We supply serving equipment to restaurants. Our customers are short of floor staff and want a tray delivery robot in the shape of a waitress, to carry food from the kitchen to the tables. Please design it.

1. Two trays, 10 kg on each. Each takes plates over 350 × 280 mm, the lower one food up to 110 mm high. Tray floors lie 650 to 1,100 mm above the ground.
2. A standing figure about 1,600 mm tall that holds the trays in front of her.
3. Passes a 700 mm doorway and turns on the spot in a 900 mm aisle.
4. Travels at 0.6 m/s. Climbs 5 degree ramps on wet tiles (friction 0.3), full or empty, and crosses 6 mm sills.
5. Fully loaded on a level floor, stops from 0.6 m/s within 250 mm with all wheels down.
6. Finds stored tables without tracks on the floor. Notices people, table edges and stairs ahead, and obstacles and stairs behind when it reverses.
7. A guest on either side sends it away with one touch. Staff can stop it at once, and can push it by hand.
8. Works 7 hours on a charge at an average of 100 W, from a 24 V system. Recharges within 8 hours from an outside charger on 110 to 240 V mains.
9. Weighs no more than 50 kg empty.
10. Works indoors, under spilled drinks.
11. The battery can be changed without taking the body apart.
12. We need 300 a year. The maker is a machine and sheet-metal builder who also forms plastics. He has no glass-fibre lay-up, and large steel moulds are out.

## Design

**Food held out in front**

The figure holds her trays ahead of her, and that decides the chassis. I place the tray centres 307 and 352 mm ahead of the neck axis, so 20 kg brings 98 × (0.307 + 0.352) = 65 N m forward. My mass tally puts the loaded centre of mass 105 mm ahead of the neck and 534 mm up, at 77 kg in all.

The aisle comes first. With two driven wheels the robot turns about the middle of their axle. If the axle lay under the neck, the lower tray's front corners would sweep a circle of 1,136 mm. With the axle 150 mm ahead it is 857 mm, which fits 900 mm with 21 mm to spare on each side. The payload then also presses on the driven tyres.

Two driven wheels and two rear casters would be the simplest base. The centre of mass would lie only 45 mm behind the axle, and the robot would pitch at about atan(45/534) = 4.8 degrees, less than the ramp. It needs front casters too. Six wheels on a rigid frame would leave the tyres hanging over a hollow, so on each side I join the drive and a front caster on a rocker. Its pivot lies 196 mm ahead of the neck, between tyre and caster. Five degrees of swing over the 71 mm between their contacts gives 6 mm, the height of the sill. A light spring presses the rocker's tail with 34 N, which moves 34 × 110/71 = 53 N from caster to tyre.

The body now pitches about the pivots, 91 mm ahead of its centre of mass, at roughly atan(91/534) = 10 degrees. Part of that comes from ballast: the bottom plate is 12.7 mm steel, open in front and full under the battery (0.088 m² × 12.7 mm, 8.8 kg). In 4.76 mm plate the limit would fall to about 7.5 degrees, too near the ramp once the robot brakes. I keep the ballast. For the same reason the tray frame is aluminium.

**Drives and brakes**

The ramp pulls with 77 × 9.81 × sin 5° = 66 N. On 150 mm wheels that is 2.5 N m each, before rolling losses. A 0.7 N m motor driving the wheel directly would give 19 N from the pair. Through 17:1 planetary gears at 91 % it gives 10.8 N m, with 24 N m at peak. At 0.6 m/s the wheel turns at 76 rpm. Stator, gears and wheel bearings sit inside the wheel. Two 75 × 95 mm bearings straddle the middle of the tread on a fixed aluminium housing, and the tyre's 176 N is light work for them.

Brake force has a ceiling here. Each spring-applied brake holds 0.2 N m on the rotor shaft, so the pair gives 2 × 0.2 × 17/0.075 = 91 N at the floor. That holds the full robot on the ramp. Taking the whole robot as one body, the rear casters lift only at about 755 × 91/534 = 129 N. The stop from 0.6 m/s takes 0.36 × 77/(2 × 91) = 0.15 m.

**A frame inside a figure**

Without lay-up or large steel moulds, the body could be formed sheet or hollow mouldings. Formed halves would put seams along arms and head, so skirt, torso, arms and head are rotationally moulded in PA6 with 4 mm walls, trimmed and painted. The price is accuracy. They stray by 0.5 %, and nylon swells by an estimated 0.5 to 0.8 % in room air. The skirt is 930 mm long and grows 5 to 7 mm, so I mould its hem and scanner slot 5 mm high. Each shell is fixed at one height only, and none carries food.

The load runs through a metal frame. Turned aluminium pillars join three laser-cut steel decks. Above them a welded mast has four leaning tubes, a waist plate and a 31.75 mm square spine. Two arm cores bolt to the spine. Each elbow takes 98 N × 317 mm = 31 N m from the food, and an estimated 39 N m with the frame. A one-piece L-shaped core would not go into a closed arm, so the core parts at the elbow: the forearm slides down through a slot in the palm, and its fork finds two dowels 24 mm apart (39/0.024 = 1.6 kN each). The fork's weakest section is the root of its lower prong, 14 × 7.94 mm in S355. At an estimated 43 N m it sees 166 MPa.

The tray frame has two 2.66 mm folded 5052 brackets and five 12.7 mm square bars, sawn and tapped. The trays are formed PP, and the visor is formed acrylic held by magnets. Hatch and visor are trimmed on the router. At 300 a year, folded sheet, sawn bar and one-sided moulds suit the maker. Only small parts are moulded under pressure: the tyre, and the brake cover with its 1.5 degrees of draft.

**Seeing, stopping and power**

A laser scanner looks out of a slot round the front of the skirt. Two depth cameras under the lower tray watch table tops and the floor ahead, where stairs show. Two sonars look forward under the top tray. Two more in the hatch and two floor sensors look after reversing, which the controller keeps to 0.2 m/s. A safety edge on the skid under the hem opens the drivers' enable line.

Each hand has an 86 mm touch switch on the outside of its bracket. The latching stop switch on the back drops the drive relay and the brakes. A spring-return key frees the brakes while staff hold it turned, but never while the stop is pressed.

The battery is a bought 24 V, 32 Ah lithium iron phosphate pack, low behind the axle. Computer, drivers, casters, sensors and switches are bought too. Motor leads hang slack for the rocker's travel. One loom climbs the mast and parts in plugs behind the screen and at each hand. Behind the screen the stop's plug has six pins, the arms' have five and the power button's four: if all had six they could be swapped, and the stop could fail. The arms' two are alike and need marks for left and right, which the model lacks. The depth cameras' leads enter through a sealed gland and sag on both sides of it, so that water drips off.

**Putting it together**

Drives, rockers, scanner and safety edge go on the axle plate at the bench. Battery and middle deck go on the bottom plate, then the axle plate bolts in from below and the mast on top. The skirt is lowered over the mast, then torso and head. The arms push in from the sides and take two M8 screws each through the screen's opening. Tray frame, trays and hatch come last. For service, the hatch and two screws on the battery's rear stop free the pack.

**Check against the brief**

1. Payload: not yet shown. At rest the fork's 166 MPa stays under the 355 MPa at which S355 yields, but the notch at its slot's end, shocks at sills and the PP trays' creep under hot plates must be worked out. Trays: met. The flat floors measure 396 × 326 mm, with their screw heads outside the middle 350 × 280 mm, and lie 750 and 955 mm up, with 128 mm free under the hands' leads.
2. Height: met, 1,600 mm as moulded. Swelling can add about 5 mm.
3. Doorway and aisle: met, 587 mm wide as moulded, under 600 mm when swollen, and 857 mm turning circle.
4. Speed: met, since 160 W at 0.7 N m is about 2,180 rpm, or 128 at the wheel, against 76. Ramp: to be tested, full and empty. With rocker springs of 24 N I estimate 74 N of wet grip against 66 N loaded, but only 50 N against 49 N empty, which is no reserve for rolling losses. Springs of 34 N add 2 × 10 × 110/71 × 0.3 = 9 N, and cost less than half a degree of the pitching limit. That leaves 74 + 9 − 66 = 17 N for rolling losses loaded, and 50 + 9 − 49 = 10 N empty. Sill: to be tested. I expect it to cross from 0.2 m/s, and to stick on a wet floor at 0.1 m/s. That miss stays open: larger front casters, which need a deeper skirt, or a run-up by the controller, must be worked out.
5. Stopping: met by calculation, 0.15 m once the brakes bite, which leaves them 0.16 s to close. Loaded and downhill on the ramp, brakes of 0.16 N m would give 73 N and leave only 73 − 66 = 7 N besides gear drag. The 91 N of the larger ones is more than wet tyres hold, so the grip sets the stop there: 83 − 66 = 17 N is left loaded, and 59 − 49 = 10 N empty. The controller must therefore keep to 0.2 m/s downhill (not in the model yet), which gives 0.04 × 77/(2 × 17) = 0.09 m loaded and 0.04 × 57/(2 × 10) = 0.11 m empty. So little grip is left that this stop must be tested wet, full and empty.
6. Navigation and sensing: fitted, to be tested.
7. Send-back and stop: met. Pushing: to be tested, since one hand holds the key and the gears turn the motors.
8. Running time: to be tested. The pack's eight cells of 3.2 V hold 25.6 × 32 = 819 Wh. Less the 10 % at which it shuts down, that gives 7.4 h at a full 100 W, and 7.7 h at the 96 W I expect. An aged pack gives less, and misses 7 h at 100 W once 5 % of its capacity is gone: she needs a larger pack, or the buyer must say how soon he would replace it. Charging: 32 Ah at 7 A takes 4.6 h plus the taper, met by calculation. The charger for 110 to 240 V mains has still to be chosen.
9. Mass: missed, at an estimated 57 kg. The ballast accounts for most of the excess. A 4.76 mm plate would save only 5.5 kg, so I must ask the buyer: may she weigh about 57 kg?
10. Spills: gland and speaker are sealed against drinks from above, to be tested. Screen, hatch and charge socket are drawn without gasket or cap, and need them first. The hem is open below, so the floor must not be hosed.
11. Battery: met. The 230 mm pack passes the 258 mm opening.
12. Volume and maker: open. Five shells a robot make 1,500 rotational mouldings a year, and the maker must say whether his ovens take that number and the 930 mm skirt.

Her stand has two weak spots. Food pushed 60 mm forward brings the pitching limit down to about 8 degrees. A push of some 60 N at the screen lifts the rear until the skid lands. That can spill hot food, so I count her stand against a push as missed. Front casters and pivots must move ahead under a deeper skirt; each 10 mm adds 755 × 10/1140 = 7 N, but takes load off the tyres, which the rocker springs must give back. How far they must go has to be worked out from the push she should bear, and from the casters' room to swivel inside the skirt.

This move is not yet in the model that follows. Next:

1. Before release, work out the move, redraw rockers, axle plate with skid and skirt, set the rocker springs to suit, and repeat the sums above.
2. Before release, test climb and stop on a wet ramp, full and empty, and hear the buyer on mass.
3. Before release, settle what points 1, 4, 5, 8, 10 and 12 leave open, and mark the arms' plugs.

design.py (build123d, millimetres) builds the pieces and their assembly, and ends with product, the parts list, where each made piece names the folder of its shop programs. Its other words: bodies: what moves as one, the first standing still; joins: how the copies of a body hold; joints: a tree, each at 0 in the pose drawn; stops: copies that meet at the end of a range; couples: gears, screws, belts and cables; rolls: how it runs on the floor; springs: their two ends; cables: drawn only; order: each copy with the way it comes from, and how far; show: about six seconds of the product at work; along: threaded on before the wire is fixed; carries: the load of its use; yearly: how many are made in a year; spec: the ratings, loads, sizes and flows of such a product; drives: what moves each axis; tools: tool points with their payload. Part 1 of 4:

FILE: design.py
import functools
import math
from bisect import bisect
from itertools import accumulate

from build123d import *


# ---------------------------------------------------------------- shells
WALL, INNER_R = 4, 3.6  # the powder rounds the inside corners
SWELL = 5  # nylon swells in room air and the skirt hangs from the waist, so hem and scanner slot are moulded this much higher
HEM_Z, WAIST_Z, NECK_Z, HEIGHT = 40 + SWELL, 975, 1311, 1600
SKIRT_FLOOR = HEM_Z - 9  # the moulding is closed here, and trimmed to the hem
# Rows: z, half width, front y, back y, fullness of the front and of the back (2 is an ellipse)
SKIRT_ROWS = [(25, 296, -305, 238, 3.5, 2.7), (165, 280, -279, 222, 3.5, 2.7), (400, 231, -231, 188, 3, 2.5), (600, 191, -190, 156, 2.6, 2.4),
              (780, 152, -148, 122, 2.4, 2.3), (890, 126, -116, 97, 2.3, 2.3), (985, 108, -91, 81, 2.3, 2.3)]
TORSO_ROWS = [(965, 110, -91, 82, 2.3, 2.3), (1000, 117, -101, 82, 2.4, 2.4), (1035, 136, -124, 83, 2.4, 2.7), (1070, 146, -149, 85, 2.5, 3),
              (1110, 148, -163, 87, 2.5, 3.2), (1150, 150, -151, 88, 2.5, 3.2), (1190, 153, -119, 86, 2.5, 3.2), (1222, 156, -86, 77, 2.5, 3),
              (1242, 147, -66, 67, 2.4, 2.6), (1253, 118, -58, 61, 2.2, 2.3), (1261, 84, -53, 56, 2, 2), (1271, 58, -51, 52, 2, 2),
              (1290, 50, -50, 50, 2, 2), (1321, 50, -50, 50, 2, 2)]
# Rows from shoulder to fingertips: y, z of the back or lower edge; y, z of the front or upper edge; inner, widest and outer x
ARM_ROWS = [(7, 1246, -7, 1246, 136, 150, 163), (30, 1239, -29, 1239, 116, 155, 190), (48, 1220, -47, 1220, 108, 163, 210),
            (59, 1180, -60, 1180, 110, 174, 221), (57, 1120, -60, 1120, 122, 181, 222), (50, 1050, -53, 1050, 141, 184, 221),
            (45, 990, -48, 990, 148, 184, 220), (43, 930, -47, 948, 148, 184, 220), (32, 874, -55, 930, 148, 184, 220),
            (-10, 849, -69, 923, 149, 184, 219), (-82, 854, -94, 922, 152, 184, 216), (-160, 874, -160, 926, 156, 184, 212),
            (-230, 885, -230, 930, 150, 184, 218), (-300, 889, -300, 932, 146, 184, 222), (-338, 898, -338, 931, 157, 184, 211),
            (-354, 911, -354, 923, 175, 184, 193)]
ARMHOLE_X, SHOULDER_GAP = 142, 1  # the torso's flats; each arm hangs on its own core, clear of them
ARM_X = ARMHOLE_X + SHOULDER_GAP
SLOT_Z, SLOT_H, SLOT_Y, SLOT_R, LIP_R = 163 + SWELL, 38, -120, 6, 10  # scanner slot: floor and height at the scanner, back wall, radii
SLOT_DRAFT, SCANNER_Y = 2, -230  # floor and roof each open toward the front
HEAD_R, NECK_R, NECK_BLEND = 143, 50, 12
HEAD_Z = HEIGHT - HEAD_R
EAR_R, EAR_TIP, EAR_BLEND, EAR_TILT = 68, 164, 14, 2.5
VISOR_TOP, VISOR_BOTTOM, VISOR_HALF, VISOR_BULGE, VISOR_BOW, VISOR_R = 66, -78, 106, 9, 6, 20  # from the head's centre
VISOR_T, VISOR_SUNK, VISOR_GAP, VISOR_LEDGE = 2, 0.5, 0.5, 11  # the rebate is shallow and the visor a little proud
VISOR_BALL = HEAD_R - VISOR_SUNK + VISOR_T
MAGNET, KEEPER, MAGNET_X, MAGNET_EDGE = (6, 3), (4, 1), 60, 5  # four pairs hold the 0.8 N visor with about 12 N
HATCH_W, HATCH_Z0, HATCH_Z1, HATCH_R, HATCH_T = 290, 54, 494, 30, 2.9
DOOR, DOOR_R, DOOR_Z, FRONT_SLOPE = (258, 388), 14, 271, 11.5  # the opening behind it, cut square to the skirt's front
# Flats on the back, raised for the screen and sunk for the switches: width, height, z of the middle, y of the face
SCREEN_PAD, SWITCH_PAD = (196, 132, 1140, 94), (104, 56, 1024, 64)
PAD_R, PAD_EDGE, WELL_EDGE = 16, 6, 4
WAIST_OPENING, WAIST_OPENING_R, NECK_OPENING = (144, 126), 30, 56
# The mouldings stray by 0.5 %, so each is fixed at one height only: skirt and torso at the waist, the head on the torso, the arms at the shoulders
WAIST_SCREWS, WAIST_HEAD_HOLE = [(x, y) for x in (-86, 86) for y in (-20, 20)], 13  # they hold the skirt, and their heads locate the torso
TORSO_SCREW_Z, TORSO_HOLE = (1010, 1038), 7.5  # between the switches
NECK_SCREWS = [(x, y) for x in (-25.5, 25.5) for y in (-25.5, 25.5)]
HATCH_SCREWS = [(x, z) for x in (-137, 137) for z in (104, 274, 444)]
SCREEN_OPENING, SCREEN_SCREWS = (160, 96), [(x, SCREEN_PAD[2] + z) for x in (-85, 85) for z in (-53, 53)]
SWITCH_X, STOP_D, POWER_D, SOCKET_D, SOCKET_Z, RELEASE_Z = 28, 22, 19, 16, 548, 830  # panel threads M22, M19 and GX16
GLAND_D, GLAND_Z, GLAND_PITCH, USB_D = 20, 690, 6, 4  # M20, with a sealing insert for the two depth cameras' leads
REAR_SONAR_X, REAR_SONAR_Z = 100, 250  # in the hatch
NUT_SAG = 0.2  # a wide panel nut meets the curved wall with its corners
ARMHOLE, ARMHOLE_R, ARMHOLE_Y, SHOULDER_OPENING, OPENING_R = (80, 82), 16, -10, (44, 116), 8
PALM_Y, PALM_W, PALM_DEPTH, PALM_GAP = (-120, -346), 12, 26, 1  # slot under the tray, which guides the forearm core
ACCESS_D, ACCESS_DEPTH, LEAD_D, INSERT_D = 16, 22, 14, 5  # key hole inside the elbow, holes for leads and for inserts
LENS_D, LENS_TUBE, LENS_Z, EYE_X = 24, 14, HEAD_Z, 52  # the lens stays with the spine, and its hole rises as the shells swell
SPEAKER_D, SPEAKER_Z, SPEAKER_T, SPEAKER_H, SPEAKER_HOLE, SPEAKER_PCD, BOSS_R, BOSS_H = 90, 831, 7, 30, 50, 78, 49, 1.5  # on a low boss at the front of the waist
SPEAKER_GASKET, GASKET_GROOVE = (54, 66, 4), 2.6  # closed-cell foam, squeezed by a third

# ---------------------------------------------------------------- trays
TRAY_W, TRAY_D, TRAY_R, TRAY_H, TRAY_T, TRAY_RIM, TRAY_BEND = 450, 380, 66, 23.4, 2.8, 27, 3
# The tray frame hangs high and ahead of the wheels, so its brackets and bars are of aluminium
SEAT_Z, BRACKET_X, BRACKET_T, BRACKET_BEND, BRACKET_Z, FLANGE_X = 937, 227, 2.66, 3, 732, 156
BRACKET_TOP, BRACKET_BOTTOM, BRACKET_BAND, FLANGE_R = (-150, -354), (-165, -385), 21, 6  # y of the two flanges
BRACKET_NECK, BRACKET_WAIST = (-175, -346), (-208, -378)  # y of the slanted web, above and below
BAR_W, BAR_T, TAB_T = 12.7, 12.7, 1.9  # the bars under the trays, and the sensors' tabs
TOP_TRAY_Y, LOWER_TRAY_Y = -307, -352
TOP_TRAY_Z, LOWER_TRAY_Z = SEAT_Z + BRACKET_T + BAR_T, BRACKET_Z + BRACKET_T + BAR_T
TOP_SCREWS = [(150, -163), (187, -341)]  # half spacing and y, rear and front
LOWER_X, LOWER_Y = 192, (-280, -462)
CROSS_BAR_L, CROSS_BAR_X, TIE_BAR_L, TIE_BAR_X, TIE_BAR_Y, RAIL_Y, RAIL_SCREW_Y = 440, 211, 352, 166, -364, (-220, -476), (-240, -370)
BUTTON, BUTTON_Y, BUTTON_Z, BUTTON_PITCH, BOX_H, BOX_WALL, BOX_R, SWITCH_H = 86, -271, 877, 60.3, 17, 2.5, (2, 5), 10  # 86 mm wall-switch size
WRIST_Z, LEAD_Z = 908, 846  # the socket inside each hand, and the hole for the button's lead, which passes under the hand
SONAR_X, SONAR_Z, SONAR_D, SONAR_TAB, SONAR_SCREW_PITCH, SONAR_THREAD = 136, 917, 18, (26, 50), 14, (3, 8)  # panel thread M18
SONAR_Y = TOP_SCREWS[1][1] - BAR_W / 2
# Two depth cameras under the lower tray, each with a field of 58 degrees: one sees table tops, the other the floor from the hem to 1 m ahead
DEPTH_CAMERA, DEPTH_PITCH, DEPTH_TAB_W, DEPTH_FOOT = (90, 25, 25), 45, 64, 25.4
DEPTH_LEGS = [(22, 40, 22), (64, 32, 18)]  # the tab's two legs: tilt, length, and the camera's place along it

# ---------------------------------------------------------------- chassis and mast, all
AXLE_Y, TRACK, WHEEL_R = -150, 390, 75
# On each side a rocker joins the drive to a front caster, so both always bear, and the load on the trays adds to the tyres' grip
SWING_L, SWING_RISE, SWING = 46, 28, 5  # the pivot lies ahead of and above the axle; degrees each way, for a 6 mm sill or the foot of a 5 degree ramp
BOTTOM_Z, BOTTOM_T, AXLE_T, MIDDLE_T, UPPER_T, PILLAR_L, PILLAR_D = 82, 12.7, 4.76, 2.28, 3.04, 134, 19.05
PILLAR_THREAD, POST_THREAD, LEAD_IN = (8, 25), (5, 13), 0.5  # size and depth; the usual chamfer
AXLE_Z, BOTTOM_TOP = BOTTOM_Z - AXLE_T, BOTTOM_Z + BOTTOM_T
MIDDLE_Z = BOTTOM_TOP + PILLAR_L
MIDDLE_TOP = MIDDLE_Z + MIDDLE_T
UPPER_Z = MIDDLE_TOP + PILLAR_L
UPPER_TOP = UPPER_Z + UPPER_T


def both(*places):
    """Each place, and its twin on the other side."""
    return [(side * x, *rest) for x, *rest in places for side in (1, -1)]


def square(a, b, x=0, y=0):
    """Four places, a by b apart."""
    return [(x + i * a / 2, y + j * b / 2) for i in (-1, 1) for j in (-1, 1)]


def circle(d, count, start=0):
    """Places on a pitch circle."""
    return [(d / 2 * math.cos(a), d / 2 * math.sin(a)) for a in (math.radians(start + 360 * k / count) for k in range(count))]


BOTTOM_OUTLINE, BOTTOM_R = [(112, -112), (112, 45), (268, 72), (257, 112), (242, 140), (197, 180), (90, 218)], 12
BOTTOM_WINDOW, BOTTOM_WINDOW_Y = (170, 118), -29  # the plate is open in front and full under the battery, where it balances the trays
# The axle plate laps under the bottom plate, and comes out downward with both drives and the scanner
AXLE_W, AXLE_ENDS, AXLE_BEND, AXLE_SCREWS, AXLE_WINDOW, AXLE_WINDOWS = 220, (-266, -48), 7, both((60, -100), (96, -60)), (56, 50), both((48, -158))
SKID_W, SKID_Z, SKID_ANGLE = 160, 10, 80  # shows under the hem; it catches the robot if the front casters trip
EDGE, EDGE_RAIL_T, EDGE_Z, EDGE_SCREW_X, EDGE_BUSH, EDGE_GROMMET = (22, 16), 6, 22, 55, 8, (0, -158)  # safety edge on the skid: height and depth
HEM_PAD, HEM_PAD_EDGES = (16, 25), (2, 4)  # bead and length; on the middle of these sides of the outline
NOSE_PAD, NOSE_PAD_Z = (40, 16, 16), 58  # on the skid
CLIFFS, CLIFF_D, CLIFF_Z, CLIFF_L = both((150, 176)), 12, 72, 42  # they watch the floor 90 mm behind the rear casters; panel thread M12
MIDDLE_OUTLINE, MIDDLE_LIP = [(145, SLOT_Y + WALL + 3), (145, -70), (168, 70), (168, 110), (120, 160)], 30
UPPER_OUTLINE = [(145, -110), (145, 112), (95, 160)]
LOWER_PILLARS, UPPER_PILLARS = both((96, -92), (150, 85)), both((125, -90), (125, 90))
CASTER_PLATE, CASTER_PITCH, CASTER_T, CASTER_R, CASTER_W, CASTER_TRAIL = 52, 40, 2.5, 31.5, 20, 17  # the largest that swivels between hem and tyre
# Each caster's wheel trails on a sprung link. It stays on its stop up to 300 N, which is more than braking or a 10 degree slope asks, and gives 7 mm at a sill
LINK_PIVOT, LINK_SWING, LINK_T, LINK_DRUM, LINK_PEG = (-25, 43), 9, 2, 22, (16, 4)  # y and z; degrees; the stop peg's arm and size
FRONT_CASTER_Y, REAR_CASTERS = -238, both((214, 104))
BATTERY, BATTERY_Y, HOOD_T, HOOD_L, HOOD_FOOT, STOP_T, STOP, CUSHION_T = (230, 130, 120), 125, 1.52, 116, 137, 1.9, (160, 26, 60), 3
HOOD_PAD, HOOD_GAP, HOOD_PAD_X = (20, 100, 3), 2, 100  # foam strips, squeezed by a third
HOOD_W, HOOD_H = BATTERY[0] + 2 * HOOD_GAP, BATTERY[2] + HOOD_GAP
HOOD_SCREWS, STOP_SCREW = square(256, 62, y=BATTERY_Y), (60, 17)
STOPS_Y = BATTERY_Y - BATTERY[1] / 2, BATTERY_Y + BATTERY[1] / 2 + CUSHION_T
STOP_SCREWS = both((STOP_SCREW[0], STOPS_Y[0] - STOP_SCREW[1]), (STOP_SCREW[0], STOPS_Y[1] + STOP_SCREW[1]))
SCANNER_Z, SCANNER_D, SCANNER_H, SCANNER_HOLE, SCANNER_PITCH = 149, 76, 41, 82, 40
STAND_T, STAND_W, STAND_FOOT, STAND_L = 1.52, 90, 68, 52
STAND_H = SCANNER_Z - BOTTOM_Z
STAND_SCREWS = square(116, 32, y=SCANNER_Y)
DRIVER, DRIVERS, DRIVER_PITCH = (76, 118, 34), both((48, -35)), 108
DIN_Y, DIN_L, DIN_SCREW_X, DIN_UNIT, END_CLAMP = 95, 180, 84, (35.6, 80, 68), (6, 46, 30)
RELAY_X, BREAKER_X, CONTROL_FUSE_X, MAIN_FUSE_X, END_CLAMP_X = -54, -18, 18, 54, 75
COMPUTER, COMPUTER_Y, COMPUTER_PITCH = (124, 100, 38), -30, (138, 70)
MAIN_BOARD, MAIN_BOARD_Y, MAIN_BOARD_PITCH, BOARD_T, BOARD_R, SPACER_L = (160, 84), 112, (150, 74), 2, 3, 8
MAIN_BOARD_Z = UPPER_TOP + SPACER_L
MAIN_PLUGS = {"relay": (-56, -33), "right brake": (-38, -33), "right driver": (-22, -33), "left driver": (-4, -33), "left brake": (12, -33), "computer": (50, -33),
              "stop": (-59, 33), "power": (-42, 33), "pilot": (-27, 33), "battery": (-13, 33), "supply": (8, 33), "cliff": (23, 33), "eyes": (36, 33), "release": (56, 33),
              "rear sonars": (71, -10), "edge": (-71, -10), "left arm": (71, 10), "right arm": (-71, 10)}
GROMMET_HOLE, GROMMET_BORE = 28, 22
MIDDLE_GROMMETS, UPPER_GROMMETS, WAIST_GROMMETS = both((112, -35)), [(0, 50)], both((42, 0))
UPRIGHT_D, UPRIGHT_WALL, UPRIGHT_FOOT, UPRIGHT_HEAD = 19.05, 1.2, (98, 88), (56, 38)
WAIST_PLATE, WAIST_PLATE_R, WAIST_T = (196, 136), 60, 4.76
WAIST_TOP = WAIST_Z - WALL
TORSO_LUG_W, TORSO_LUG_TOP = 20, TORSO_SCREW_Z[1] + 11
SPINE, SPINE_WALL, SPINE_R, SPINE_TOP, SPINE_PLAY = 31.75, 2.3, 3, 1486, 1
# The loom parts behind the screen and at each hand, in GX12 plugs (panel thread M12 x 1)
GX_D, GX_TAIL, GX_BARREL, GX_PLUG_L = 12, 10, 6.5, 28
LOOM_PLATE, LOOM_Z, LOOM_X = (126, 22), 1099, {"left arm": 51, "right arm": -51, "stop": -29, "power": 29}
NECK_PLATE_D, NECK_NOTCH = 84, (24, 54)
# Each arm's core is a weldment: a lug, a shoulder tube of the spine's section, a flange for the shell, and a flat down to the elbow
CORE_T, CORE_W, CORE_X, CORE_Y, CORE_Z, CORE_ENDS, TUBE_END = 7.94, 40, 184, -BAR_T, 1152, (866, 1172), 18
SHOULDER_PLATE, SHOULDER_LUG_L, SHOULDER_LUG_W, SHOULDER_PITCH = (90, 82), 74, 25.4, 56
SHOULDER_X = (SPINE + SHOULDER_LUG_W) / 2
SHOULDER_FLANGE, SHOULDER_FLANGE_PITCH = (74, 56), (62, 40)
DOWEL, DOWEL_TIGHT, DOWEL_SLIP = (6, 14), 0.02, 0.06  # two dowels in one slot carry each elbow's 39 N m, with 1.6 kN each; the screw closes the joint and locks it
ELBOW_Z, ELBOW_PITCH, FOREARM_SLOPE, FOREARM_SEAT, FOREARM_SCREW_Y = 880, 24, 12, (-160, -325), (-190, -262)
FORK_UPPER, FORK_LOWER, FORK_TIP = 13, 17, 10.5  # from the slot's middle; the lower prong bears 43 N m, at 165 MPa
FORK_LAND, FORK_MOUTH = 3, (9, 15)  # straight behind the rear dowel; length and width of the flare
FOREARM_WAY = Vector(0, -math.cos(math.radians(FOREARM_SLOPE)), math.sin(math.radians(FOREARM_SLOPE)))
ELBOW = Vector(CORE_X, CORE_Y, ELBOW_Z)
ELBOW_DOWELS = [ELBOW + FOREARM_WAY * (k * ELBOW_PITCH / 2) for k in (-1, 1)]
FOREARM_X = CORE_X - CORE_T / 2
PALM_X = CORE_X + PALM_GAP - PALM_W / 2
FACE_T, FACE_W, FACE_H, FACE_Y, FACE_TAB, FACE_SCREW_PITCH, FACE_PAD_W, FACE_FLOAT = 1.52, 106, 54, -92, 77, 32, 22, 6
FACE_PAD_Y = -SPINE / 2 - CORE_T
EYE_BOARD, EYE_BOARD_PITCH = (146, 44), (136, 34)
EYE_BOARD_Y, EYE_PLUG = FACE_Y - SPACER_L, (26, -12)
CAMERA_PITCH, CAMERA_HOLE = 22, 10

# ---------------------------------------------------------------- hub drive, all; z runs outward from the middle of the tread
RATIO, TYRE_W, DRUM_D, TREADS, TREAD_RIB = 17, 55, 118, 20, 12
END_PLAY = 0.2  # beside each outboard inner ring, so that the end shield cannot preload the bearings
WHEEL_BEARING, WHEEL_BEARING_Z = (75, 95, 10), (-25.5, 5 - END_PLAY)  # 6815
ROTOR_BEARING, ROTOR_BEARING_Z = (8, 22, 7), (-46, 12)  # 608
HOUSING_D, HOUSING_Z, STATOR_D, STATOR_Z, WINDING_D, ROTOR_D, SHAFT_SEAT = 80, (-50, 15), 60, (-20, 6), 57, 31, 16
WIRE_Z, SHIELD_Z, GEAR_PCD, MOUNT_PCD, BRAKE_PCD, ENCODER_PCD, RING_PCD, CAP_PCD = -34, 24, 67.5, 68, 38, 22, 36, 106.5
SHAFT_Z, SHAFT_FLAT, PLAY, PILOT_PLAY = (-71, 39), 3, 0.04, 0.02  # the pilots that centre the gears are H6/g5
# Gears of module 0.6, 12 wide in each stage: 24 N m bends a tooth to 150 MPa
CARRIER_Z, RING_Z, RING_BORE, SUN_D, GEAR_PILOT, CAP_Z, CAP_FLANGE = (28, 54), (29, 60), 51, 14.4, (19, 4), 64, 4.5
BRAKE_D, BRAKE_Z, ENCODER_D, ENCODER_Z, COVER_D, COVER_L, COVER_Z, COVER_T, COVER_NOTCH = 46, -65, 30, -73, 57, 78, -81, 2.5, (12, 12)
SWING_W, SWING_R, SWING_BORE, SWING_SEAT, BOSS_D = 25.4, 46, 52, 5, 26  # the drive bracket, which is the rocker
SWING_Z = HOUSING_Z[0] + SWING_SEAT - SWING_W / 2
SWING_X, COVER_FACE = TRACK / 2 + SWING_Z, 2 * SWING_Z - HOUSING_Z[0]
PIVOT_Y, PIVOT_Z = AXLE_Y - SWING_L, WHEEL_R + SWING_RISE
BUSH_D, BUSH_L, BUSH_FLANGE = 15.875, 12, (23.8, 2)  # flanged bush 1/2 x 5/8 inch
PIN_D, PIN_SLIP, PIN_PLAY, PIN_LAND = 12.7, 0.025, 0.3, 3  # one shaft for both rockers, in holes reamed 0.501 inch; play at each bush's flange
CLIP, CLIP_GROOVE = (10, 20, 1.2), 1.25  # DIN 6799: groove, outside and thickness; the groove's width
EAR_X, CLIP_X = (SWING_X + k * (SWING_W / 2 + BUSH_FLANGE[1] + PIN_PLAY) for k in (-1, 1))
EAR_W, EAR_TOP = 24, PIVOT_Z + 12
# Loaded, 77 kg: each front caster bears 112 N, each tyre 176 N and each rear caster 92 N. On wet tiles (0.3) the tyres hold 83 N on a 5 degree ramp, which pulls 66 N
FRONT_CASTERS = both((SWING_X - CASTER_PITCH / 2, FRONT_CASTER_Y))
CASTERS, NOSE_Z, NOSE_H, NOSE_THREAD = FRONT_CASTERS + REAR_CASTERS, BOTTOM_Z + AXLE_T, 18, (5, 11)
TAIL_L, TAIL_Y, TAIL_SLOT = 64, (22, 34), (18, 13)  # the rocker's tail, on which the spring stands; its slot clears the post by 1.7 aside and 3.3 lengthwise
POST_D, POST_L, POST_EDGE = 9.525, 93, 12
RUBBER_BORE, BUFFER, SLEEVE_D, BUMP, SPRING_WASHER = 9.2, (22, 4.5), 21, 10, (5.3, 30, 1.5)
POSTS, POST_TOP, SPRING_Z = both((SWING_X, AXLE_Y + TAIL_L)), BOTTOM_Z + POST_L, WHEEL_R + TAIL_Y[1]
SPRING_D, SPRING_WIRE, SPRING_COILS, SPRING_FREE = 26, 1.6, 7, 118  # 0.66 N/mm, 34 N as fitted, which moves 53 N from the caster to the tyre

PITCH = {2: 0.4, 2.5: 0.45, 3: 0.5, 4: 0.7, 5: 0.8, 6: 1, 8: 1.25}
CORE = {3: 2.5, 4: 3.3, 5: 4.2, 6: 5, 8: 6.8}  # tap drills
CLEAR = {2: 2.4, 2.5: 2.9, 3: 3.4, 4: 4.5, 5: 5.5, 6: 6.6, 8: 9}
CLINCH = {3: (4.2, 6.3, 1.5), 4: (5.4, 7.9, 2), 5: (6.4, 8.7, 2)}  # self-clinching nuts: shank, body, height
LOW, HIGH = (Align.CENTER, Align.CENTER, Align.MIN), (Align.CENTER, Align.CENTER, Align.MAX)
UP, DOWN, FRONT, BACK, LEFT, RIGHT = (0, 0, 1), (0, 0, -1), (0, -1, 0), (0, 1, 0), (1, 0, 0), (-1, 0, 0)


# ================================================================ features
def facing(point, way=UP):
    """The place at a point whose z points that way."""
    return Plane(point, z_dir=way).location


def level(places, z, way=UP):
    return [facing((x, y, z), way) for x, y in places]


def drill(places, d, depth):
    with Locations(*places):
        Cylinder(d / 2, depth, align=HIGH, mode=Mode.SUBTRACT)


def tap(places, d, depth):
    """Blind tapped holes, drilled three pitches deeper."""
    deep, r = depth + 3 * PITCH[d], CORE[d] / 2
    hole = turned([(0, 0), (d / 2, 0), (d / 2, -depth), (r, -depth), (r, -deep), (0, -deep - 0.6 * r)])
    with Locations(*places):
        add(hole, mode=Mode.SUBTRACT)


def punch(places, d):
    with Locations(*places):
        Circle(d / 2, mode=Mode.SUBTRACT)


def window(plane, centre, size, radius, depth):
    with BuildSketch(plane) as opening:
        with Locations(centre):
            RectangleRounded(*size, radius)
    extrude(opening.sketch, amount=-depth, mode=Mode.SUBTRACT)


def turned(profile):
    """The solid of a profile of (radius, z)."""
    with BuildPart() as part:
        with BuildSketch(Plane.XZ):
            with BuildLine():
                Polyline(*profile, close=True)
            make_face()
        revolve(axis=Axis.Z)
    return part.part


def ring(bore, outside, z0, z1):
    return turned([(bore / 2, z0), (outside / 2, z0), (outside / 2, z1), (bore / 2, z1)])


def folded(plane, points, thickness, radius):
    """The section of a bent sheet whose middle runs through the corner points."""
    with BuildSketch(plane) as section:
        with BuildLine():
            middle = FilletPolyline(*points, radius=radius + thickness / 2)
        trace(middle.edges(), line_width=thickness)
    return section.sketch


def symmetric(half):
    return [*half, *((-x, y) for x, y in reversed(half))]


# ================================================================ skin
def eased(rows, count):
    """Rows at even steps, on smooth curves through the given ones."""
    steps = [max(abs(v - u) for u, v in zip(a, b)) ** 0.75 for a, b in zip(rows, rows[1:])]
    rates = [[(v - u) / h for u, v in zip(a, b)] for a, b, h in zip(rows, rows[1:], steps)]
    between = [[(p * hq + q * hp) / (hp + hq) for p, q in zip(a, b)] for a, b, hp, hq in zip(rates, rates[1:], steps, steps[1:])]
    slopes, marks, out = [rates[0], *between, rates[-1]], [0, *accumulate(steps)], []
    for i in range(count):
        s = marks[-1] * i / (count - 1)
        k = min(bisect(marks, s), len(steps)) - 1
        h, t = steps[k], (s - marks[k]) / steps[k]
        out.append([(1 + 2 * t) * (1 - t) ** 2 * a + t * (1 - t) ** 2 * h * p + t * t * (3 - 2 * t) * b + t * t * (t - 1) * h * q
                    for a, b, p, q in zip(rows[k], rows[k + 1], slopes[k], slopes[k + 1])])
    return out


def oval(front, back, count, start=0):
    """Points round a unit oval whose two halves have their own fullness."""
    for k in range(start, start + count):
        c, s = math.cos(2 * math.pi * k / count), math.sin(2 * math.pi * k / count)
        n = back if c > 0 else front
        r = (abs(c) ** n + abs(s) ** n) ** (-1 / n)
        yield -s * r, c * r


def trunk_rings(rows, count):
    return [[Vector(u * half, v * (back if v > 0 else -front), z) for u, v in oval(nf, nb, 40)] for z, half, front, back, nf, nb in eased(rows, count)]


def arm_rings():
    return [[Vector(mid - u * (mid - inner if u > 0 else outer - mid), (ya + yb + v * (ya - yb)) / 2, (za + zb + v * (za - zb)) / 2)
             for u, v in oval(2.2, 2.2, 24, -1)] for ya, za, yb, zb, inner, mid, outer in eased(ARM_ROWS, 44)]


def lofted(rings, inset=0):
    """The smooth solid through the rings, or the one that lies inset inside it."""
    sections, last = [], len(rings) - 1
    for i, ring in enumerate(rings):
        before, after, n = rings[max(i - 1, 0)], rings[min(i + 1, last)], len(ring)
        points = [p - (ring[(k + 1) % n] - ring[k - 1]).cross(after[k] - before[k]).normalized() * inset for k, p in enumerate(ring)]
        if i in (0, last):
            axis = (ring[0] - ring[n // 2]).cross(ring[n // 4] - ring[-n // 4]).normalized()
            level = sum(p.dot(axis) for p in points) / n
            points = [p + axis * (level - p.dot(axis)) for p in points]
        sections.append(Wire([Edge.make_spline(points, periodic=True, parameters=list(range(n + 1)))]))
    return Solid.make_loft(sections)


def across(y):
    """The upright plane at y, seen from the front."""
    return Plane.XZ.offset(-y)


def pad(form, width, height, z, y, inset):
    """Adds a drafted flat to the back of a form."""
    with BuildPart(mode=Mode.PRIVATE) as part:
        with BuildSketch(across(y - inset)):
            with Locations((0, z)):
                RectangleRounded(width - 2 * inset, height - 2 * inset, PAD_R - inset)
        extrude(amount=40, taper=-5)
        fillet(part.edges().group_by(Axis.Y)[-1], PAD_EDGE - inset)
    before = form.part
    add(part.part)
    if inset:
        fillet(new_edges(before, part.part, combined=form.part), inset)


def well(form, width, height, z, y, inset):
    """Sinks a drafted flat into the back of a form."""
    with BuildPart(mode=Mode.PRIVATE) as part:
        with BuildSketch(across(y - inset)):
            with Locations((0, z)):
                RectangleRounded(width + 2 * inset, height + 2 * inset, PAD_R + inset)
        extrude(amount=-40, taper=-5)
        fillet(part.edges().group_by(Axis.Y)[0], WELL_EDGE + inset)
    before = form.part
    add(part.part, mode=Mode.SUBTRACT)
    fillet(new_edges(before, part.part, combined=form.part), PAD_EDGE - inset)


@functools.cache
def skirt_skin(inset=0):
    return lofted(trunk_rings(SKIRT_ROWS, 16), inset)


def hatch_outline(grow=0):
    with BuildSketch(across(0)) as outline:
        with Locations((0, (HATCH_Z0 + HATCH_Z1) / 2)):
            RectangleRounded(HATCH_W + 2 * grow, HATCH_Z1 - HATCH_Z0 + 2 * grow, HATCH_R + grow)
    return outline.sketch


def speaker_boss(inset):
    """A low cone whose flank has draft on every side."""
    with BuildPart() as boss:
        with BuildSketch(Plane.XY.offset(-inset)):
            Circle(BOSS_R - inset * math.tan(math.radians(22.5)))
        extrude(amount=-15, taper=-45)
        fillet(boss.edges().group_by(Axis.Z)[-1], PAD_EDGE - inset)
    return boss.part


@functools.cache
def skirt_form(inset=0):
    """The skirt as its mould shapes it, or the room inside."""
    with BuildPart() as form:
        add(skirt_skin(inset))
        with Locations((0, 0, SKIRT_FLOOR + inset)):
            Box(800, 800, WAIST_Z - SKIRT_FLOOR - 2 * inset, align=LOW, mode=Mode.INTERSECT)
        with BuildSketch(Plane.YZ) as slot:
            halves = [(y, SLOT_H / 2 + inset + (SCANNER_Y - y) * math.tan(math.radians(SLOT_DRAFT))) for y in (SLOT_Y + inset, -400)]
            with Locations((0, SLOT_Z + SLOT_H / 2)):
                Polygon(*halves, *((y, -half) for y, half in reversed(halves)), align=None)
            fillet(slot.vertices().group_by(Axis.X)[-1], SLOT_R + inset)
        extrude(amount=400, both=True, mode=Mode.SUBTRACT)
        lips = [e for e in form.edges() if abs(e.center().Z - SLOT_Z - SLOT_H / 2) < SLOT_H and e.geom_type != GeomType.LINE and e.center().Y < 0]
        fillet(lips, LIP_R - inset)
        if inset:
            fillet(form.edges().group_by(Axis.Z)[-1], INNER_R - 0.5)
        add(speaker_boss(inset).moved(SPEAKER_PLACE))
    return form.part


@functools.cache
def torso_form(inset=0):
    with BuildPart() as form:
        add(lofted(trunk_rings(TORSO_ROWS, 36), inset))
        with Locations((0, 0, (WAIST_Z + NECK_Z) / 2)):
            Box(2 * (ARMHOLE_X - inset), 500, NECK_Z - WAIST_Z - 2 * inset, mode=Mode.INTERSECT)
        if inset:
            fillet(form.edges().group_by(Axis.Z)[-1], INNER_R / 2)
        pad(form, *SCREEN_PAD, inset)
        well(form, *SWITCH_PAD, inset)
    return form.part


@functools.cache
def arm_form(inset=0):
    with BuildPart() as form:
        add(lofted(arm_rings(), inset))
        split(bisect_by=Plane.YZ.offset(ARM_X + inset))
        if inset:
            split(bisect_by=across(ARM_ROWS[-1][0] + inset), keep=Keep.BOTTOM)
    return form.part


def visor_outline(grow=0):
    """Bowed on all four sides; about the head's centre."""
    corner, middle = VISOR_HALF - VISOR_BULGE, (VISOR_TOP + VISOR_BOTTOM) / 2
    top, bottom = VISOR_TOP - VISOR_BOW, VISOR_BOTTOM + VISOR_BOW
    with BuildSketch(across(0)) as outline:
        with BuildLine():
            ThreePointArc((-corner, top), (0, VISOR_TOP), (corner, top))
            ThreePointArc((-corner, bottom), (0, VISOR_BOTTOM), (corner, bottom))
            for k in (1, -1):
                ThreePointArc((k * corner, top), (k * VISOR_HALF, middle), (k * corner, bottom))
        make_face()
        fillet(outline.vertices(), VISOR_R)
        if grow:
            offset(amount=grow)
    return outline.sketch


def blend_centre(r1, c2, r2):
    """Where two circles cross, the first about the origin and the second about (c2, 0)."""
    x = (c2 ** 2 + r1 ** 2 - r2 ** 2) / (2 * c2)
    return Vector(x, math.sqrt(r1 ** 2 - x ** 2))


@functools.cache
def head_form(inset=0):
    ball, ear_at = HEAD_R - inset, Vector(EAR_TIP - EAR_R, 0)
    with BuildPart() as ear:
        with BuildSketch():
            centre = blend_centre(HEAD_R + EAR_BLEND, ear_at.X, EAR_R + EAR_BLEND)
            root, rim = centre.normalized() * ball, ear_at + (centre - ear_at).normalized() * (EAR_R - inset)
            with BuildLine():
                RadiusArc((EAR_TIP - inset, 0), rim, inset - EAR_R)
                RadiusArc(rim, root, EAR_BLEND + inset)
                Polyline(root, (root.X, 0), (EAR_TIP - inset, 0))
            make_face()
        revolve(axis=Axis.X)
    with BuildPart() as rebate:
        extrude(visor_outline(VISOR_GAP), amount=200)
        Sphere(HEAD_R - VISOR_SUNK, rotation=(0, 0, 90), mode=Mode.SUBTRACT)
    with BuildPart() as form:
        with BuildSketch(Plane.YZ):
            reach, floor = NECK_R + NECK_BLEND, NECK_Z - HEAD_Z + inset
            centre = Vector(reach, -math.sqrt((HEAD_R + NECK_BLEND) ** 2 - reach ** 2))
            chin, nape = centre.normalized() * ball, centre - Vector(NECK_BLEND + inset, 0)
            with BuildLine():
                ThreePointArc((0, ball), (ball, 0), chin)
                RadiusArc(chin, nape, -NECK_BLEND - inset)
                Polyline(nape, (nape.X, floor), (0, floor), (0, ball))
            make_face()
        revolve(axis=Axis.Z)
        for turn in (0, 180):
            add(ear.part.rotate(Axis.Y, -EAR_TILT).rotate(Axis.Z, turn))
        if not inset:
            add(rebate.part, mode=Mode.SUBTRACT)
    return form.part


# ================================================================ shells
def on_skin(skin, point, way):
    """The place where a line through the point last leaves the skin, square to it."""
    return facing(*max(skin.find_intersection_points(Axis(point, way)), key=lambda hit: hit[0].dot(Vector(way))))


def on_skirt(x, z, way=BACK):
    return on_skin(skirt_skin(), (x, 0, z), way)


def magnet_places():
    """On the ledge behind the visor."""
    r, inward = HEAD_R - VISOR_SUNK, MAGNET_EDGE + VISOR_BOW * (MAGNET_X / (VISOR_HALF - VISOR_BULGE)) ** 2
    spots = [Vector(x, -math.sqrt(r ** 2 - x ** 2 - z ** 2), z) for x, z in both((MAGNET_X, VISOR_TOP - inward), (MAGNET_X, VISOR_BOTTOM + inward))]
    return [facing(spot, spot) for spot in spots]


def lifted(places, by):
    return [place * Pos(0, 0, by) for place in places]


SPEAKER_PLACE, SPEAKER_SCREWS = on_skirt(0, SPEAKER_Z, FRONT) * Pos(0, 0, BOSS_H), circle(SPEAKER_PCD, 4, 45)
SPEAKER_PLACES, GLAND_SEAT = [SPEAKER_PLACE * Pos(spot) for spot in SPEAKER_SCREWS], Plane(on_skirt(0, GLAND_Z, FRONT))
GLAND_PLACE = Plane(GLAND_SEAT.origin, x_dir=LEFT, z_dir=GLAND_SEAT.z_dir).location
REAR_SONARS = lifted([on_skirt(x, z) for x, z in both((REAR_SONAR_X, REAR_SONAR_Z))], HATCH_T)
SCREEN_PLACE = Plane((0, SCREEN_PAD[3], SCREEN_PAD[2]), x_dir=RIGHT, z_dir=BACK).location
SCREEN_PLACES = [facing((x, SCREEN_PAD[3], z), BACK) for x, z in SCREEN_SCREWS]
HATCH_PLACES, SOCKET_PLACE, RELEASE_PLACE = [on_skirt(x, z) for x, z in HATCH_SCREWS], on_skirt(0, SOCKET_Z), on_skirt(0, RELEASE_Z)
DOOR_PLANE = Plane(on_skirt(0, DOOR_Z).position, x_dir=RIGHT, z_dir=Vector(BACK).rotate(Axis.X, -FRONT_SLOPE))
STOP_PLACE, POWER_PLACE = (facing((x, SWITCH_PAD[3], SWITCH_PAD[2]), BACK) for x in (-SWITCH_X, SWITCH_X))
TORSO_SCREWS = [facing((0, SWITCH_PAD[3], z), BACK) for z in TORSO_SCREW_Z]


def make_skirt():
    with BuildPart() as part:
        add(skirt_form())
        add(skirt_form(WALL), mode=Mode.SUBTRACT)
        split(bisect_by=Plane.XY.offset(HEM_Z))
        window(Plane.XY.offset(WAIST_Z), (0, 0), WAIST_OPENING, WAIST_OPENING_R, WALL + 1)
        window(DOOR_PLANE.offset(90), (0, 0), DOOR, DOOR_R, 210)
        drill(level([(0, SCANNER_Y)], SLOT_Z + 3), SCANNER_HOLE, WALL + 6)
        drill(level(WAIST_SCREWS, WAIST_Z), CLEAR[5], WALL + 1)
        drill(lifted([SPEAKER_PLACE], 1), SPEAKER_HOLE, WALL + 2)
        drill(lifted([GLAND_PLACE], 1), GLAND_D + 0.5, WALL + 2)
        drill(lifted([SOCKET_PLACE], 1), SOCKET_D + 0.5, WALL + 2)
        drill(lifted([RELEASE_PLACE], 1), POWER_D + 0.5, WALL + 2)
        drill(lifted(HATCH_PLACES + SPEAKER_PLACES, 1), INSERT_D, WALL + 2)
    return part.part


def make_hatch():
    with BuildPart() as part:
        extrude(hatch_outline(), amount=-400)
        add(skirt_skin(-HATCH_T), mode=Mode.INTERSECT)
        add(skirt_skin(), mode=Mode.SUBTRACT)
        drill(lifted(HATCH_PLACES, HATCH_T + 1), CLEAR[4], HATCH_T + 2)
        drill(lifted(REAR_SONARS, 1), SONAR_D + 0.5, HATCH_T + 2)
    return part.part


def make_torso():
    with BuildPart() as part:
        add(torso_form())
        add(torso_form(WALL), mode=Mode.SUBTRACT)
        window(Plane.XY.offset(WAIST_Z + WALL + 1), (0, 0), WAIST_OPENING, WAIST_OPENING_R, WALL + 1)
        window(across(SCREEN_PAD[3] - WALL - 1), (0, SCREEN_PAD[2]), SCREEN_OPENING, OPENING_R, WALL + 1)
        for x in (ARMHOLE_X, WALL + 1 - ARMHOLE_X):
            window(Plane.YZ.offset(x), (ARMHOLE_Y, CORE_Z), ARMHOLE, ARMHOLE_R, WALL + 1)
        drill(level([(0, 0)], NECK_Z), NECK_OPENING, WALL + 1)
        drill(level(NECK_SCREWS, NECK_Z), CLEAR[4], WALL + 1)
        drill(level(WAIST_SCREWS, WAIST_Z, DOWN), WAIST_HEAD_HOLE, WALL + 1)
        drill(TORSO_SCREWS, TORSO_HOLE, WALL + 1)
        drill(SCREEN_PLACES, INSERT_D, WALL + 1)
        drill([STOP_PLACE], STOP_D + 0.5, WALL + 1)
        drill([POWER_PLACE], POWER_D + 0.5, WALL + 1)
    return part.part


ELBOW_HOLE, WRIST_PLACE = facing((ARM_X, CORE_Y, ELBOW_Z), RIGHT), on_skin(arm_form(), (CORE_X, BUTTON_Y, WRIST_Z), RIGHT)
LEAD_HOLE, ARM_SCREWS = facing((BRACKET_X, BUTTON_Y, LEAD_Z), LEFT), square(*SHOULDER_FLANGE_PITCH, ARMHOLE_Y, CORE_Z)
ARM_INSERTS = [facing((ARM_X, y, z), RIGHT) for y, z in ARM_SCREWS]


@functools.cache
def make_left_arm():
    with BuildPart() as part:
        add(arm_form())
        add(arm_form(WALL), mode=Mode.SUBTRACT)
        window(Plane.YZ.offset(ARM_X + WALL + 1), (CORE_Y, CORE_Z), SHOULDER_OPENING, OPENING_R, WALL + 1)
        with BuildSketch(Plane.XY.offset(SEAT_Z)):
            SlotCenterPoint((PALM_X, sum(PALM_Y) / 2), (PALM_X, PALM_Y[0] - PALM_W / 2), PALM_W)
        extrude(amount=-PALM_DEPTH, mode=Mode.SUBTRACT)
        drill([ELBOW_HOLE], ACCESS_D, ACCESS_DEPTH)
        drill(lifted([WRIST_PLACE], 1), GX_D, 2 * WALL + 1)
        drill(ARM_INSERTS, INSERT_D, WALL + 1)
    return part.part


def make_right_arm():
    with BuildPart() as part:
        add(make_left_arm())
        mirror(about=Plane.YZ, mode=Mode.REPLACE)
    return part.part


def make_head():
    with BuildPart() as part:
        add(head_form())
        add(head_form(WALL), mode=Mode.SUBTRACT)
        extrude(visor_outline(-VISOR_LEDGE), amount=200, mode=Mode.SUBTRACT)
        drill(level([(0, 0)], NECK_Z - HEAD_Z, DOWN), NECK_OPENING, WALL + 1)
        drill(level(NECK_SCREWS, NECK_Z - HEAD_Z, DOWN), CLEAR[4], WALL + 1)
        drill(lifted(magnet_places(), 1), MAGNET[0] + 0.1, WALL + 2)
    return part.part


LENS_HOLE = facing((0, -VISOR_BALL - 0.5, LENS_Z - HEAD_Z), FRONT)


def make_visor():
    with BuildPart() as part:
        extrude(visor_outline(), amount=200)
        Sphere(VISOR_BALL, rotation=(0, 0, 90), mode=Mode.INTERSECT)
        Sphere(VISOR_BALL - VISOR_T, rotation=(0, 0, 90), mode=Mode.SUBTRACT)
        drill([LENS_HOLE], LENS_D, 10)
    return part.part


# ================================================================ trays and their brackets
def tray_line(beyond=0):
    """The middle of the tray's wall, as (distance out from the flat floor, z); the rim rolls down at the edge."""
    low, high = TRAY_T / 2, TRAY_H - TRAY_T / 2
    return [(-4, low), (5, low), (16, high), (TRAY_RIM - 3, high), (TRAY_RIM + 3 + beyond, high - 6 - beyond)]


def tray_wall(section):
    """A section carried round the tray's floor."""
    a, b, r = TRAY_W / 2 - TRAY_R, TRAY_D / 2 - TRAY_R, TRAY_R - TRAY_RIM
    with BuildPart() as part:
        for turn, (p, q) in zip((0, 90, 180, 270), ((a, b), (b, a), (a, b), (b, a))):
            edge = section.moved(Pos(p + r, q, 0))
            side = extrude(edge, amount=2 * q, dir=FRONT, mode=Mode.PRIVATE)
            corner = revolve(edge, Axis((p, q, 0), UP), 90, mode=Mode.PRIVATE)
            add([side.rotate(Axis.Z, turn), corner.rotate(Axis.Z, turn)])
    return part.part


def tray_floor():
    with BuildPart() as part:
        with BuildSketch():
            RectangleRounded(TRAY_W - 2 * TRAY_RIM - 4, TRAY_D - 2 * TRAY_RIM - 4, TRAY_R - TRAY_RIM - 2)
        extrude(amount=TRAY_T)
    return part.part


@functools.cache
def tray_blank():
    with BuildPart() as part:
        add(tray_wall(folded(Plane.XZ, tray_line(), TRAY_T, TRAY_BEND)))
        add(tray_floor())
        with BuildSketch():
            RectangleRounded(TRAY_W, TRAY_D, TRAY_R)
        extrude(amount=TRAY_H + 1, mode=Mode.INTERSECT)
    return part.part


def tray(screws):
    with BuildPart() as part:
        add(tray_blank())
        drill(level(screws, TRAY_T), CLEAR[4], TRAY_T)
    return part.part


TOP_TRAY_HOLES = both(*((x, y - TOP_TRAY_Y) for x, y in TOP_SCREWS))
LOWER_TRAY_HOLES = both(*((LOWER_X, y - LOWER_TRAY_Y) for y in LOWER_Y))


def make_top_tray():
    return tray(TOP_TRAY_HOLES)


def make_lower_tray():
    return tray(LOWER_TRAY_HOLES)


TOP_BAR_SCREWS = [(CROSS_BAR_X, y) for _, y in TOP_SCREWS]
LOW_BAR_SCREWS = [*((LOWER_X, y) for y in RAIL_SCREW_Y), (TIE_BAR_X, TIE_BAR_Y)]
BUTTON_SCREWS = [facing((BRACKET_X, BUTTON_Y + k * BUTTON_PITCH / 2, BUTTON_Z), RIGHT) for k in (-1, 1)]

def make_left_bracket():
    t, top = BRACKET_T, SEAT_Z + BRACKET_T
    upper, lower = top - BRACKET_BAND, BRACKET_Z + BRACKET_BAND
    with BuildPart() as part:
        line = [(FLANGE_X, top - t / 2), (BRACKET_X + t / 2, top - t / 2), (BRACKET_X + t / 2, BRACKET_Z + t / 2), (FLANGE_X, BRACKET_Z + t / 2)]
        extrude(folded(Plane.XZ, line, t, BRACKET_BEND), amount=500, dir=FRONT)
        with BuildSketch(Plane.YZ) as side:
            edges = [[(BRACKET_TOP[k], top + 1), (BRACKET_TOP[k], upper), (BRACKET_NECK[k], upper), (BRACKET_WAIST[k], lower),
                      (BRACKET_BOTTOM[k], lower), (BRACKET_BOTTOM[k], BRACKET_Z - 1)] for k in (0, 1)]
            with BuildLine():
                Polyline(*edges[0], *reversed(edges[1]), close=True)
            make_face()
            fillet(side.vertices().filter_by_position(Axis.Y, lower - 1, upper + 1), 3)
        extrude(amount=300, both=True, mode=Mode.INTERSECT)
        fillet(part.edges().filter_by(Axis.Z).group_by(Axis.X)[0], FLANGE_R)
        drill(level([(FOREARM_X, y) for y in FOREARM_SCREW_Y], top), CLEAR[5], t)
        drill(level(TOP_BAR_SCREWS, top) + level(LOW_BAR_SCREWS, BRACKET_Z + t), CLEAR[4], t)
        drill(BUTTON_SCREWS, CLEAR[4], BRACKET_T)
        drill(lifted([LEAD_HOLE], BRACKET_T), LEAD_D, BRACKET_T)
    return part.part


def make_right_bracket():
    with BuildPart() as part:
        add(make_left_bracket())
        mirror(about=Plane.YZ, mode=Mode.REPLACE)
    return part.part


def flat_bar(length, tapped, thread=4, width=BAR_W):
    """A flat bar along x, tapped through; the tray bars take the brackets' screws from below and the tray's from above."""
    with BuildPart() as part:
        Box(length, width, BAR_T, align=LOW)
        drill(level([(x, 0) for x in tapped], BAR_T), thread, BAR_T)
    return part.part


RAIL_MIDDLE = sum(RAIL_Y) / 2
REAR_BAR, FRONT_BAR = ((CROSS_BAR_L, (-CROSS_BAR_X, -x, x, CROSS_BAR_X)) for x, _ in TOP_SCREWS)
SONAR_TAPS = [facing((x, -BAR_W / 2, BAR_T / 2), FRONT) for k in (-1, 1) for x, in both((SONAR_X + k * SONAR_SCREW_PITCH / 2,))]
TIE_BAR = TIE_BAR_L, (-TIE_BAR_X, -DEPTH_PITCH / 2, DEPTH_PITCH / 2, TIE_BAR_X)
TRAY_RAIL = RAIL_Y[0] - RAIL_Y[1], [y - RAIL_MIDDLE for y in (*RAIL_SCREW_Y, *LOWER_Y)]


def make_rear_bar():
    return flat_bar(*REAR_BAR)


def make_front_bar():
    with BuildPart() as part:
        add(flat_bar(*FRONT_BAR))
        tap(SONAR_TAPS, *SONAR_THREAD)
    return part.part


SONAR_TAB_HOLES = [(k * SONAR_SCREW_PITCH / 2, TOP_TRAY_Z - BAR_T / 2 - SONAR_Z) for k in (-1, 1)]


def make_sonar_tab():
    with BuildPart() as part:
        with BuildSketch():
            with Locations((0, TOP_TRAY_Z - 1 - SONAR_Z)):
                RectangleRounded(*SONAR_TAB, 2, align=(Align.CENTER, Align.MAX))
            punch([(0, 0)], SONAR_D + 0.4)
            punch(SONAR_TAB_HOLES, CLEAR[3])
        extrude(amount=TAB_T)
    return part.part


def make_tie_bar():
    return flat_bar(*TIE_BAR)


DEPTH_SCREWS, DEPTH_DOWNS = both((DEPTH_PITCH / 2, 0)), [Vector(DOWN).rotate(Axis.X, tilt) for tilt, _, _ in DEPTH_LEGS]
DEPTH_CORNERS = list(accumulate((down * leg for down, (_, leg, _) in zip(DEPTH_DOWNS, DEPTH_LEGS)), initial=Vector(0, DEPTH_FOOT / 2, -TAB_T / 2)))
DEPTH_SEATS = [Plane(corner + down * drop, x_dir=LEFT, z_dir=Vector(FRONT).rotate(Axis.X, tilt)).offset(TAB_T / 2).location
               for corner, down, (tilt, _, drop) in zip(DEPTH_CORNERS, DEPTH_DOWNS, DEPTH_LEGS)]
DEPTH_HOLES = [seat * Pos(spot) for seat in DEPTH_SEATS for spot in DEPTH_SCREWS]


def make_depth_tab():
    # Hangs under the middle of the tie bar
    line = [(p.Y, p.Z) for p in (DEPTH_CORNERS[0] + Vector(FRONT) * DEPTH_FOOT, *DEPTH_CORNERS)]
    with BuildPart() as part:
        extrude(folded(Plane.YZ, line, TAB_T, 2), amount=DEPTH_TAB_W / 2, both=True)
        drill(level(DEPTH_SCREWS, 0), CLEAR[4], TAB_T)
        drill(DEPTH_HOLES, CLEAR[3], TAB_T)
        drill(DEPTH_SEATS, LEAD_D, TAB_T)
    return part.part


def make_tray_rail():
    return flat_bar(*TRAY_RAIL)


BOX_SCREWS, BOX_LEAD = [(k * BUTTON_PITCH / 2, 0) for k in (-1, 1)], (0, LEAD_Z - BUTTON_Z)


def make_button_box():
    with BuildPart() as part:
        with BuildSketch():
            RectangleRounded(BUTTON, BUTTON, BOX_R[0])
        extrude(amount=BOX_H)
        window(Plane.XY.offset(BOX_H), (0, 0), (BUTTON - 2 * BOX_WALL,) * 2, BOX_R[1], BOX_H - BOX_WALL)
        drill(level(BOX_SCREWS, BOX_WALL), CLEAR[4], BOX_WALL)
        drill(level([BOX_LEAD], BOX_WALL), LEAD_D, BOX_WALL)
    return part.part


def make_touch_switch():
    with BuildPart() as part:
        with BuildSketch():
            RectangleRounded(BUTTON, BUTTON, BOX_R[0])
        extrude(amount=SWITCH_H)
        chamfer(part.edges().group_by(Axis.Z)[-1], 0.8)
        window(Plane.XY.offset(SWITCH_H), (0, 0), (BUTTON - 6,) * 2, 1, 3)
        Box(44, 40, 9, align=HIGH)
        with Locations(*BOX_SCREWS):
            Cylinder(5, BOX_H - BOX_WALL, align=HIGH)
        drill(level(BOX_SCREWS, BOX_WALL - BOX_H, DOWN), 4, 12)
    return part.part


def make_touch_glass():
    with BuildPart() as part:
        with BuildSketch(Plane.XY.offset(SWITCH_H - 3)):
            RectangleRounded(BUTTON - 6, BUTTON - 6, 1)
        extrude(amount=3)
    return part.part


# ================================================================ chassis
FRONT_SCREWS, NOSE_SCREWS = ([(side * (FRONT_CASTERS[0][0] + out * CASTER_PITCH / 2), FRONT_CASTER_Y + k * CASTER_PITCH / 2) for side in (1, -1) for k in (-1, 1)]
                             for out in (-1, 1))
REAR_SCREWS = [p for x, y in REAR_CASTERS for p in square(CASTER_PITCH, CASTER_PITCH, x, y)]
BOTTOM_TAPS = {4: HOOD_SCREWS + STOP_SCREWS, 5: REAR_SCREWS, 6: AXLE_SCREWS}
DRIVER_SCREWS = [(x, y + k * DRIVER_PITCH / 2) for x, y in DRIVERS for k in (-1, 1)]
DIN_SCREWS = both((DIN_SCREW_X, DIN_Y))
COMPUTER_SCREWS, MAIN_BOARD_SCREWS = square(*COMPUTER_PITCH, y=COMPUTER_Y), square(*MAIN_BOARD_PITCH, y=MAIN_BOARD_Y)


def make_bottom_plate():
    with BuildPart() as part:
        with BuildSketch() as plan:
            Polygon(*symmetric(BOTTOM_OUTLINE), align=None)
            fillet(plan.vertices(), BOTTOM_R)
            with Locations((0, BOTTOM_WINDOW_Y)):
                RectangleRounded(*BOTTOM_WINDOW, 20, mode=Mode.SUBTRACT)
            punch(LOWER_PILLARS, CLEAR[8])
            punch(CLIFFS, CLIFF_D)
            for d, places in BOTTOM_TAPS.items():
                punch(places, d)
        extrude(amount=BOTTOM_T)
    return part.part


SKID_DOWN = Vector(FRONT).rotate(Axis.X, SKID_ANGLE)
SKID_CORNER = Vector(0, AXLE_ENDS[0] - (AXLE_BEND + AXLE_T / 2) * math.tan(math.radians(SKID_ANGLE / 2)), AXLE_Z + AXLE_T / 2)


def in_skid(z):
    """The middle of the skid's thickness at that height."""
    return SKID_CORNER + SKID_DOWN * ((z - SKID_CORNER.Z) / SKID_DOWN.Z)


EDGE_PLACE, NOSE_PAD_PLACE = (Plane(in_skid(z), x_dir=LEFT, z_dir=SKID_DOWN.cross(Vector(LEFT))).offset(AXLE_T / 2).location for z in (EDGE_Z, NOSE_PAD_Z))
EDGE_SCREWS, EAR_EYES = both((EDGE_SCREW_X, 0)), [facing((k * EAR_X, PIVOT_Y, PIVOT_Z), (k, 0, 0)) for k in (1, -1)]


def make_axle_plate():
    # Two ears hold the rockers' shaft, two lugs the guide posts; the skid is folded down from its front
    t, (front, back), (post_x, post_y), side = AXLE_T, AXLE_ENDS, POSTS[0], AXLE_W / 2
    shoulder, middle = PIVOT_Y - EAR_W / 2, AXLE_Z + t / 2
    neck = [(SKID_W / 2, shoulder)]
    lug = [(side, post_y - POST_EDGE), (post_x + POST_EDGE, post_y - POST_EDGE), (post_x + POST_EDGE, post_y + POST_EDGE), (side, back)]
    with BuildPart() as part:
        with BuildSketch(Plane.XY.offset(AXLE_Z)) as plan:
            Polygon(*symmetric([(SKID_W / 2, front), *neck, (side, shoulder), *lug]), align=None)
            fillet([v for v in plan.vertices() if any(math.dist((abs(v.X), v.Y), p) < 0.01 for p in neck + lug)], 5)
            with Locations(*AXLE_WINDOWS):
                RectangleRounded(*AXLE_WINDOW, 12, mode=Mode.SUBTRACT)
            punch(AXLE_SCREWS, CLEAR[6])
            punch(LOWER_PILLARS[:2], 16)  # clears the pillar screws' heads
            punch(POSTS, CLEAR[POST_THREAD[0]])
            punch(STAND_SCREWS, 4)
            punch([EDGE_GROMMET], LEAD_D)
        extrude(amount=t)
        skid = [(front + 5, middle), *((p.Y, p.Z) for p in (SKID_CORNER, in_skid(SKID_Z)))]
        extrude(folded(Plane.YZ, skid, t, AXLE_BEND), amount=SKID_W / 2, both=True)
        for k in (1, -1):
            ear = [(k * (side - 5), middle), (k * (EAR_X - t / 2), middle), (k * (EAR_X - t / 2), EAR_TOP)]
            extrude(folded(across(PIVOT_Y), ear, t, AXLE_BEND), amount=EAR_W / 2, both=True)
        fillet(part.edges().filter_by(Axis.X).group_by(Axis.Z)[-1], 8)
        drill(EAR_EYES, PIN_D + PIN_SLIP, t)
        drill([EDGE_PLACE * Pos(spot) for spot in EDGE_SCREWS], CLEAR[4], t)
        drill([EDGE_PLACE], EDGE_BUSH + 0.5, t)
    return part.part


SHOE_TAPS, SHOE_HOLES = ([(out * CASTER_PITCH / 2, k * CASTER_PITCH / 2) for k in (-1, 1)] for out in (-1, 1))


def make_caster_shoe():
    # Lies between a front caster and the rocker's nose, and takes the caster's inner screws
    with BuildPart() as part:
        with BuildSketch():
            RectangleRounded(CASTER_PLATE + 2, CASTER_PLATE + 2, 6)
            punch(SHOE_HOLES, CLEAR[5])
            punch(SHOE_TAPS, 5)
        extrude(amount=AXLE_T)
    return part.part


def make_middle_plate():
    # Its front lip stiffens it, and stands clear of the skirt
    t, front = MIDDLE_T, MIDDLE_OUTLINE[0][1]
    with BuildPart() as part:
        extrude(folded(Plane.YZ, [(200, t / 2), (front + t / 2, t / 2), (front + t / 2, t - MIDDLE_LIP)], t, 2.5), amount=200, both=True)
        with BuildSketch() as plan:
            Polygon(*symmetric(MIDDLE_OUTLINE), align=None)
            fillet(plan.vertices().filter_by_position(Axis.Y, 0, 200), 20)
            punch(LOWER_PILLARS + UPPER_PILLARS, CLEAR[8])
            punch(MIDDLE_GROMMETS, GROMMET_HOLE)
            punch(DRIVER_SCREWS + DIN_SCREWS, CLINCH[4][0])
        extrude(amount=2 * MIDDLE_LIP, both=True, mode=Mode.INTERSECT)
    return part.part


def post(d, length, thread, depth):
    """A bar between two plates, tapped at both ends."""
    with BuildPart() as part:
        Cylinder(d / 2, length, align=LOW)
        chamfer(part.edges().filter_by(GeomType.CIRCLE), LEAD_IN)
        tap([Pos(0, 0, length), facing((0, 0, 0), DOWN)], thread, depth)
    return part.part


def make_pillar():
    return post(PILLAR_D, PILLAR_L, *PILLAR_THREAD)


def make_guide_post():
    # Carries spring and both rubber stops; the rocker's tail runs clear of it
    return post(POST_D, POST_L, *POST_THREAD)


def hat(width, foot, height, t, length):
    """A top-hat section, width and height inside."""
    half = [(foot, t / 2), ((width + t) / 2, t / 2), ((width + t) / 2, height + t / 2)]
    extrude(folded(Plane.XZ, symmetric(half), t, 1.5), amount=length / 2, both=True)


def make_battery_hood():
    with BuildPart() as part:
        hat(HOOD_W, HOOD_FOOT, HOOD_H, HOOD_T, HOOD_L)
        drill(level([(x, y - BATTERY_Y) for x, y in HOOD_SCREWS], HOOD_T), CLEAR[4], HOOD_T)
        window(Plane.XY.offset(HOOD_H + HOOD_T), (0, 0), (170, 66), 15, HOOD_T)
    return part.part
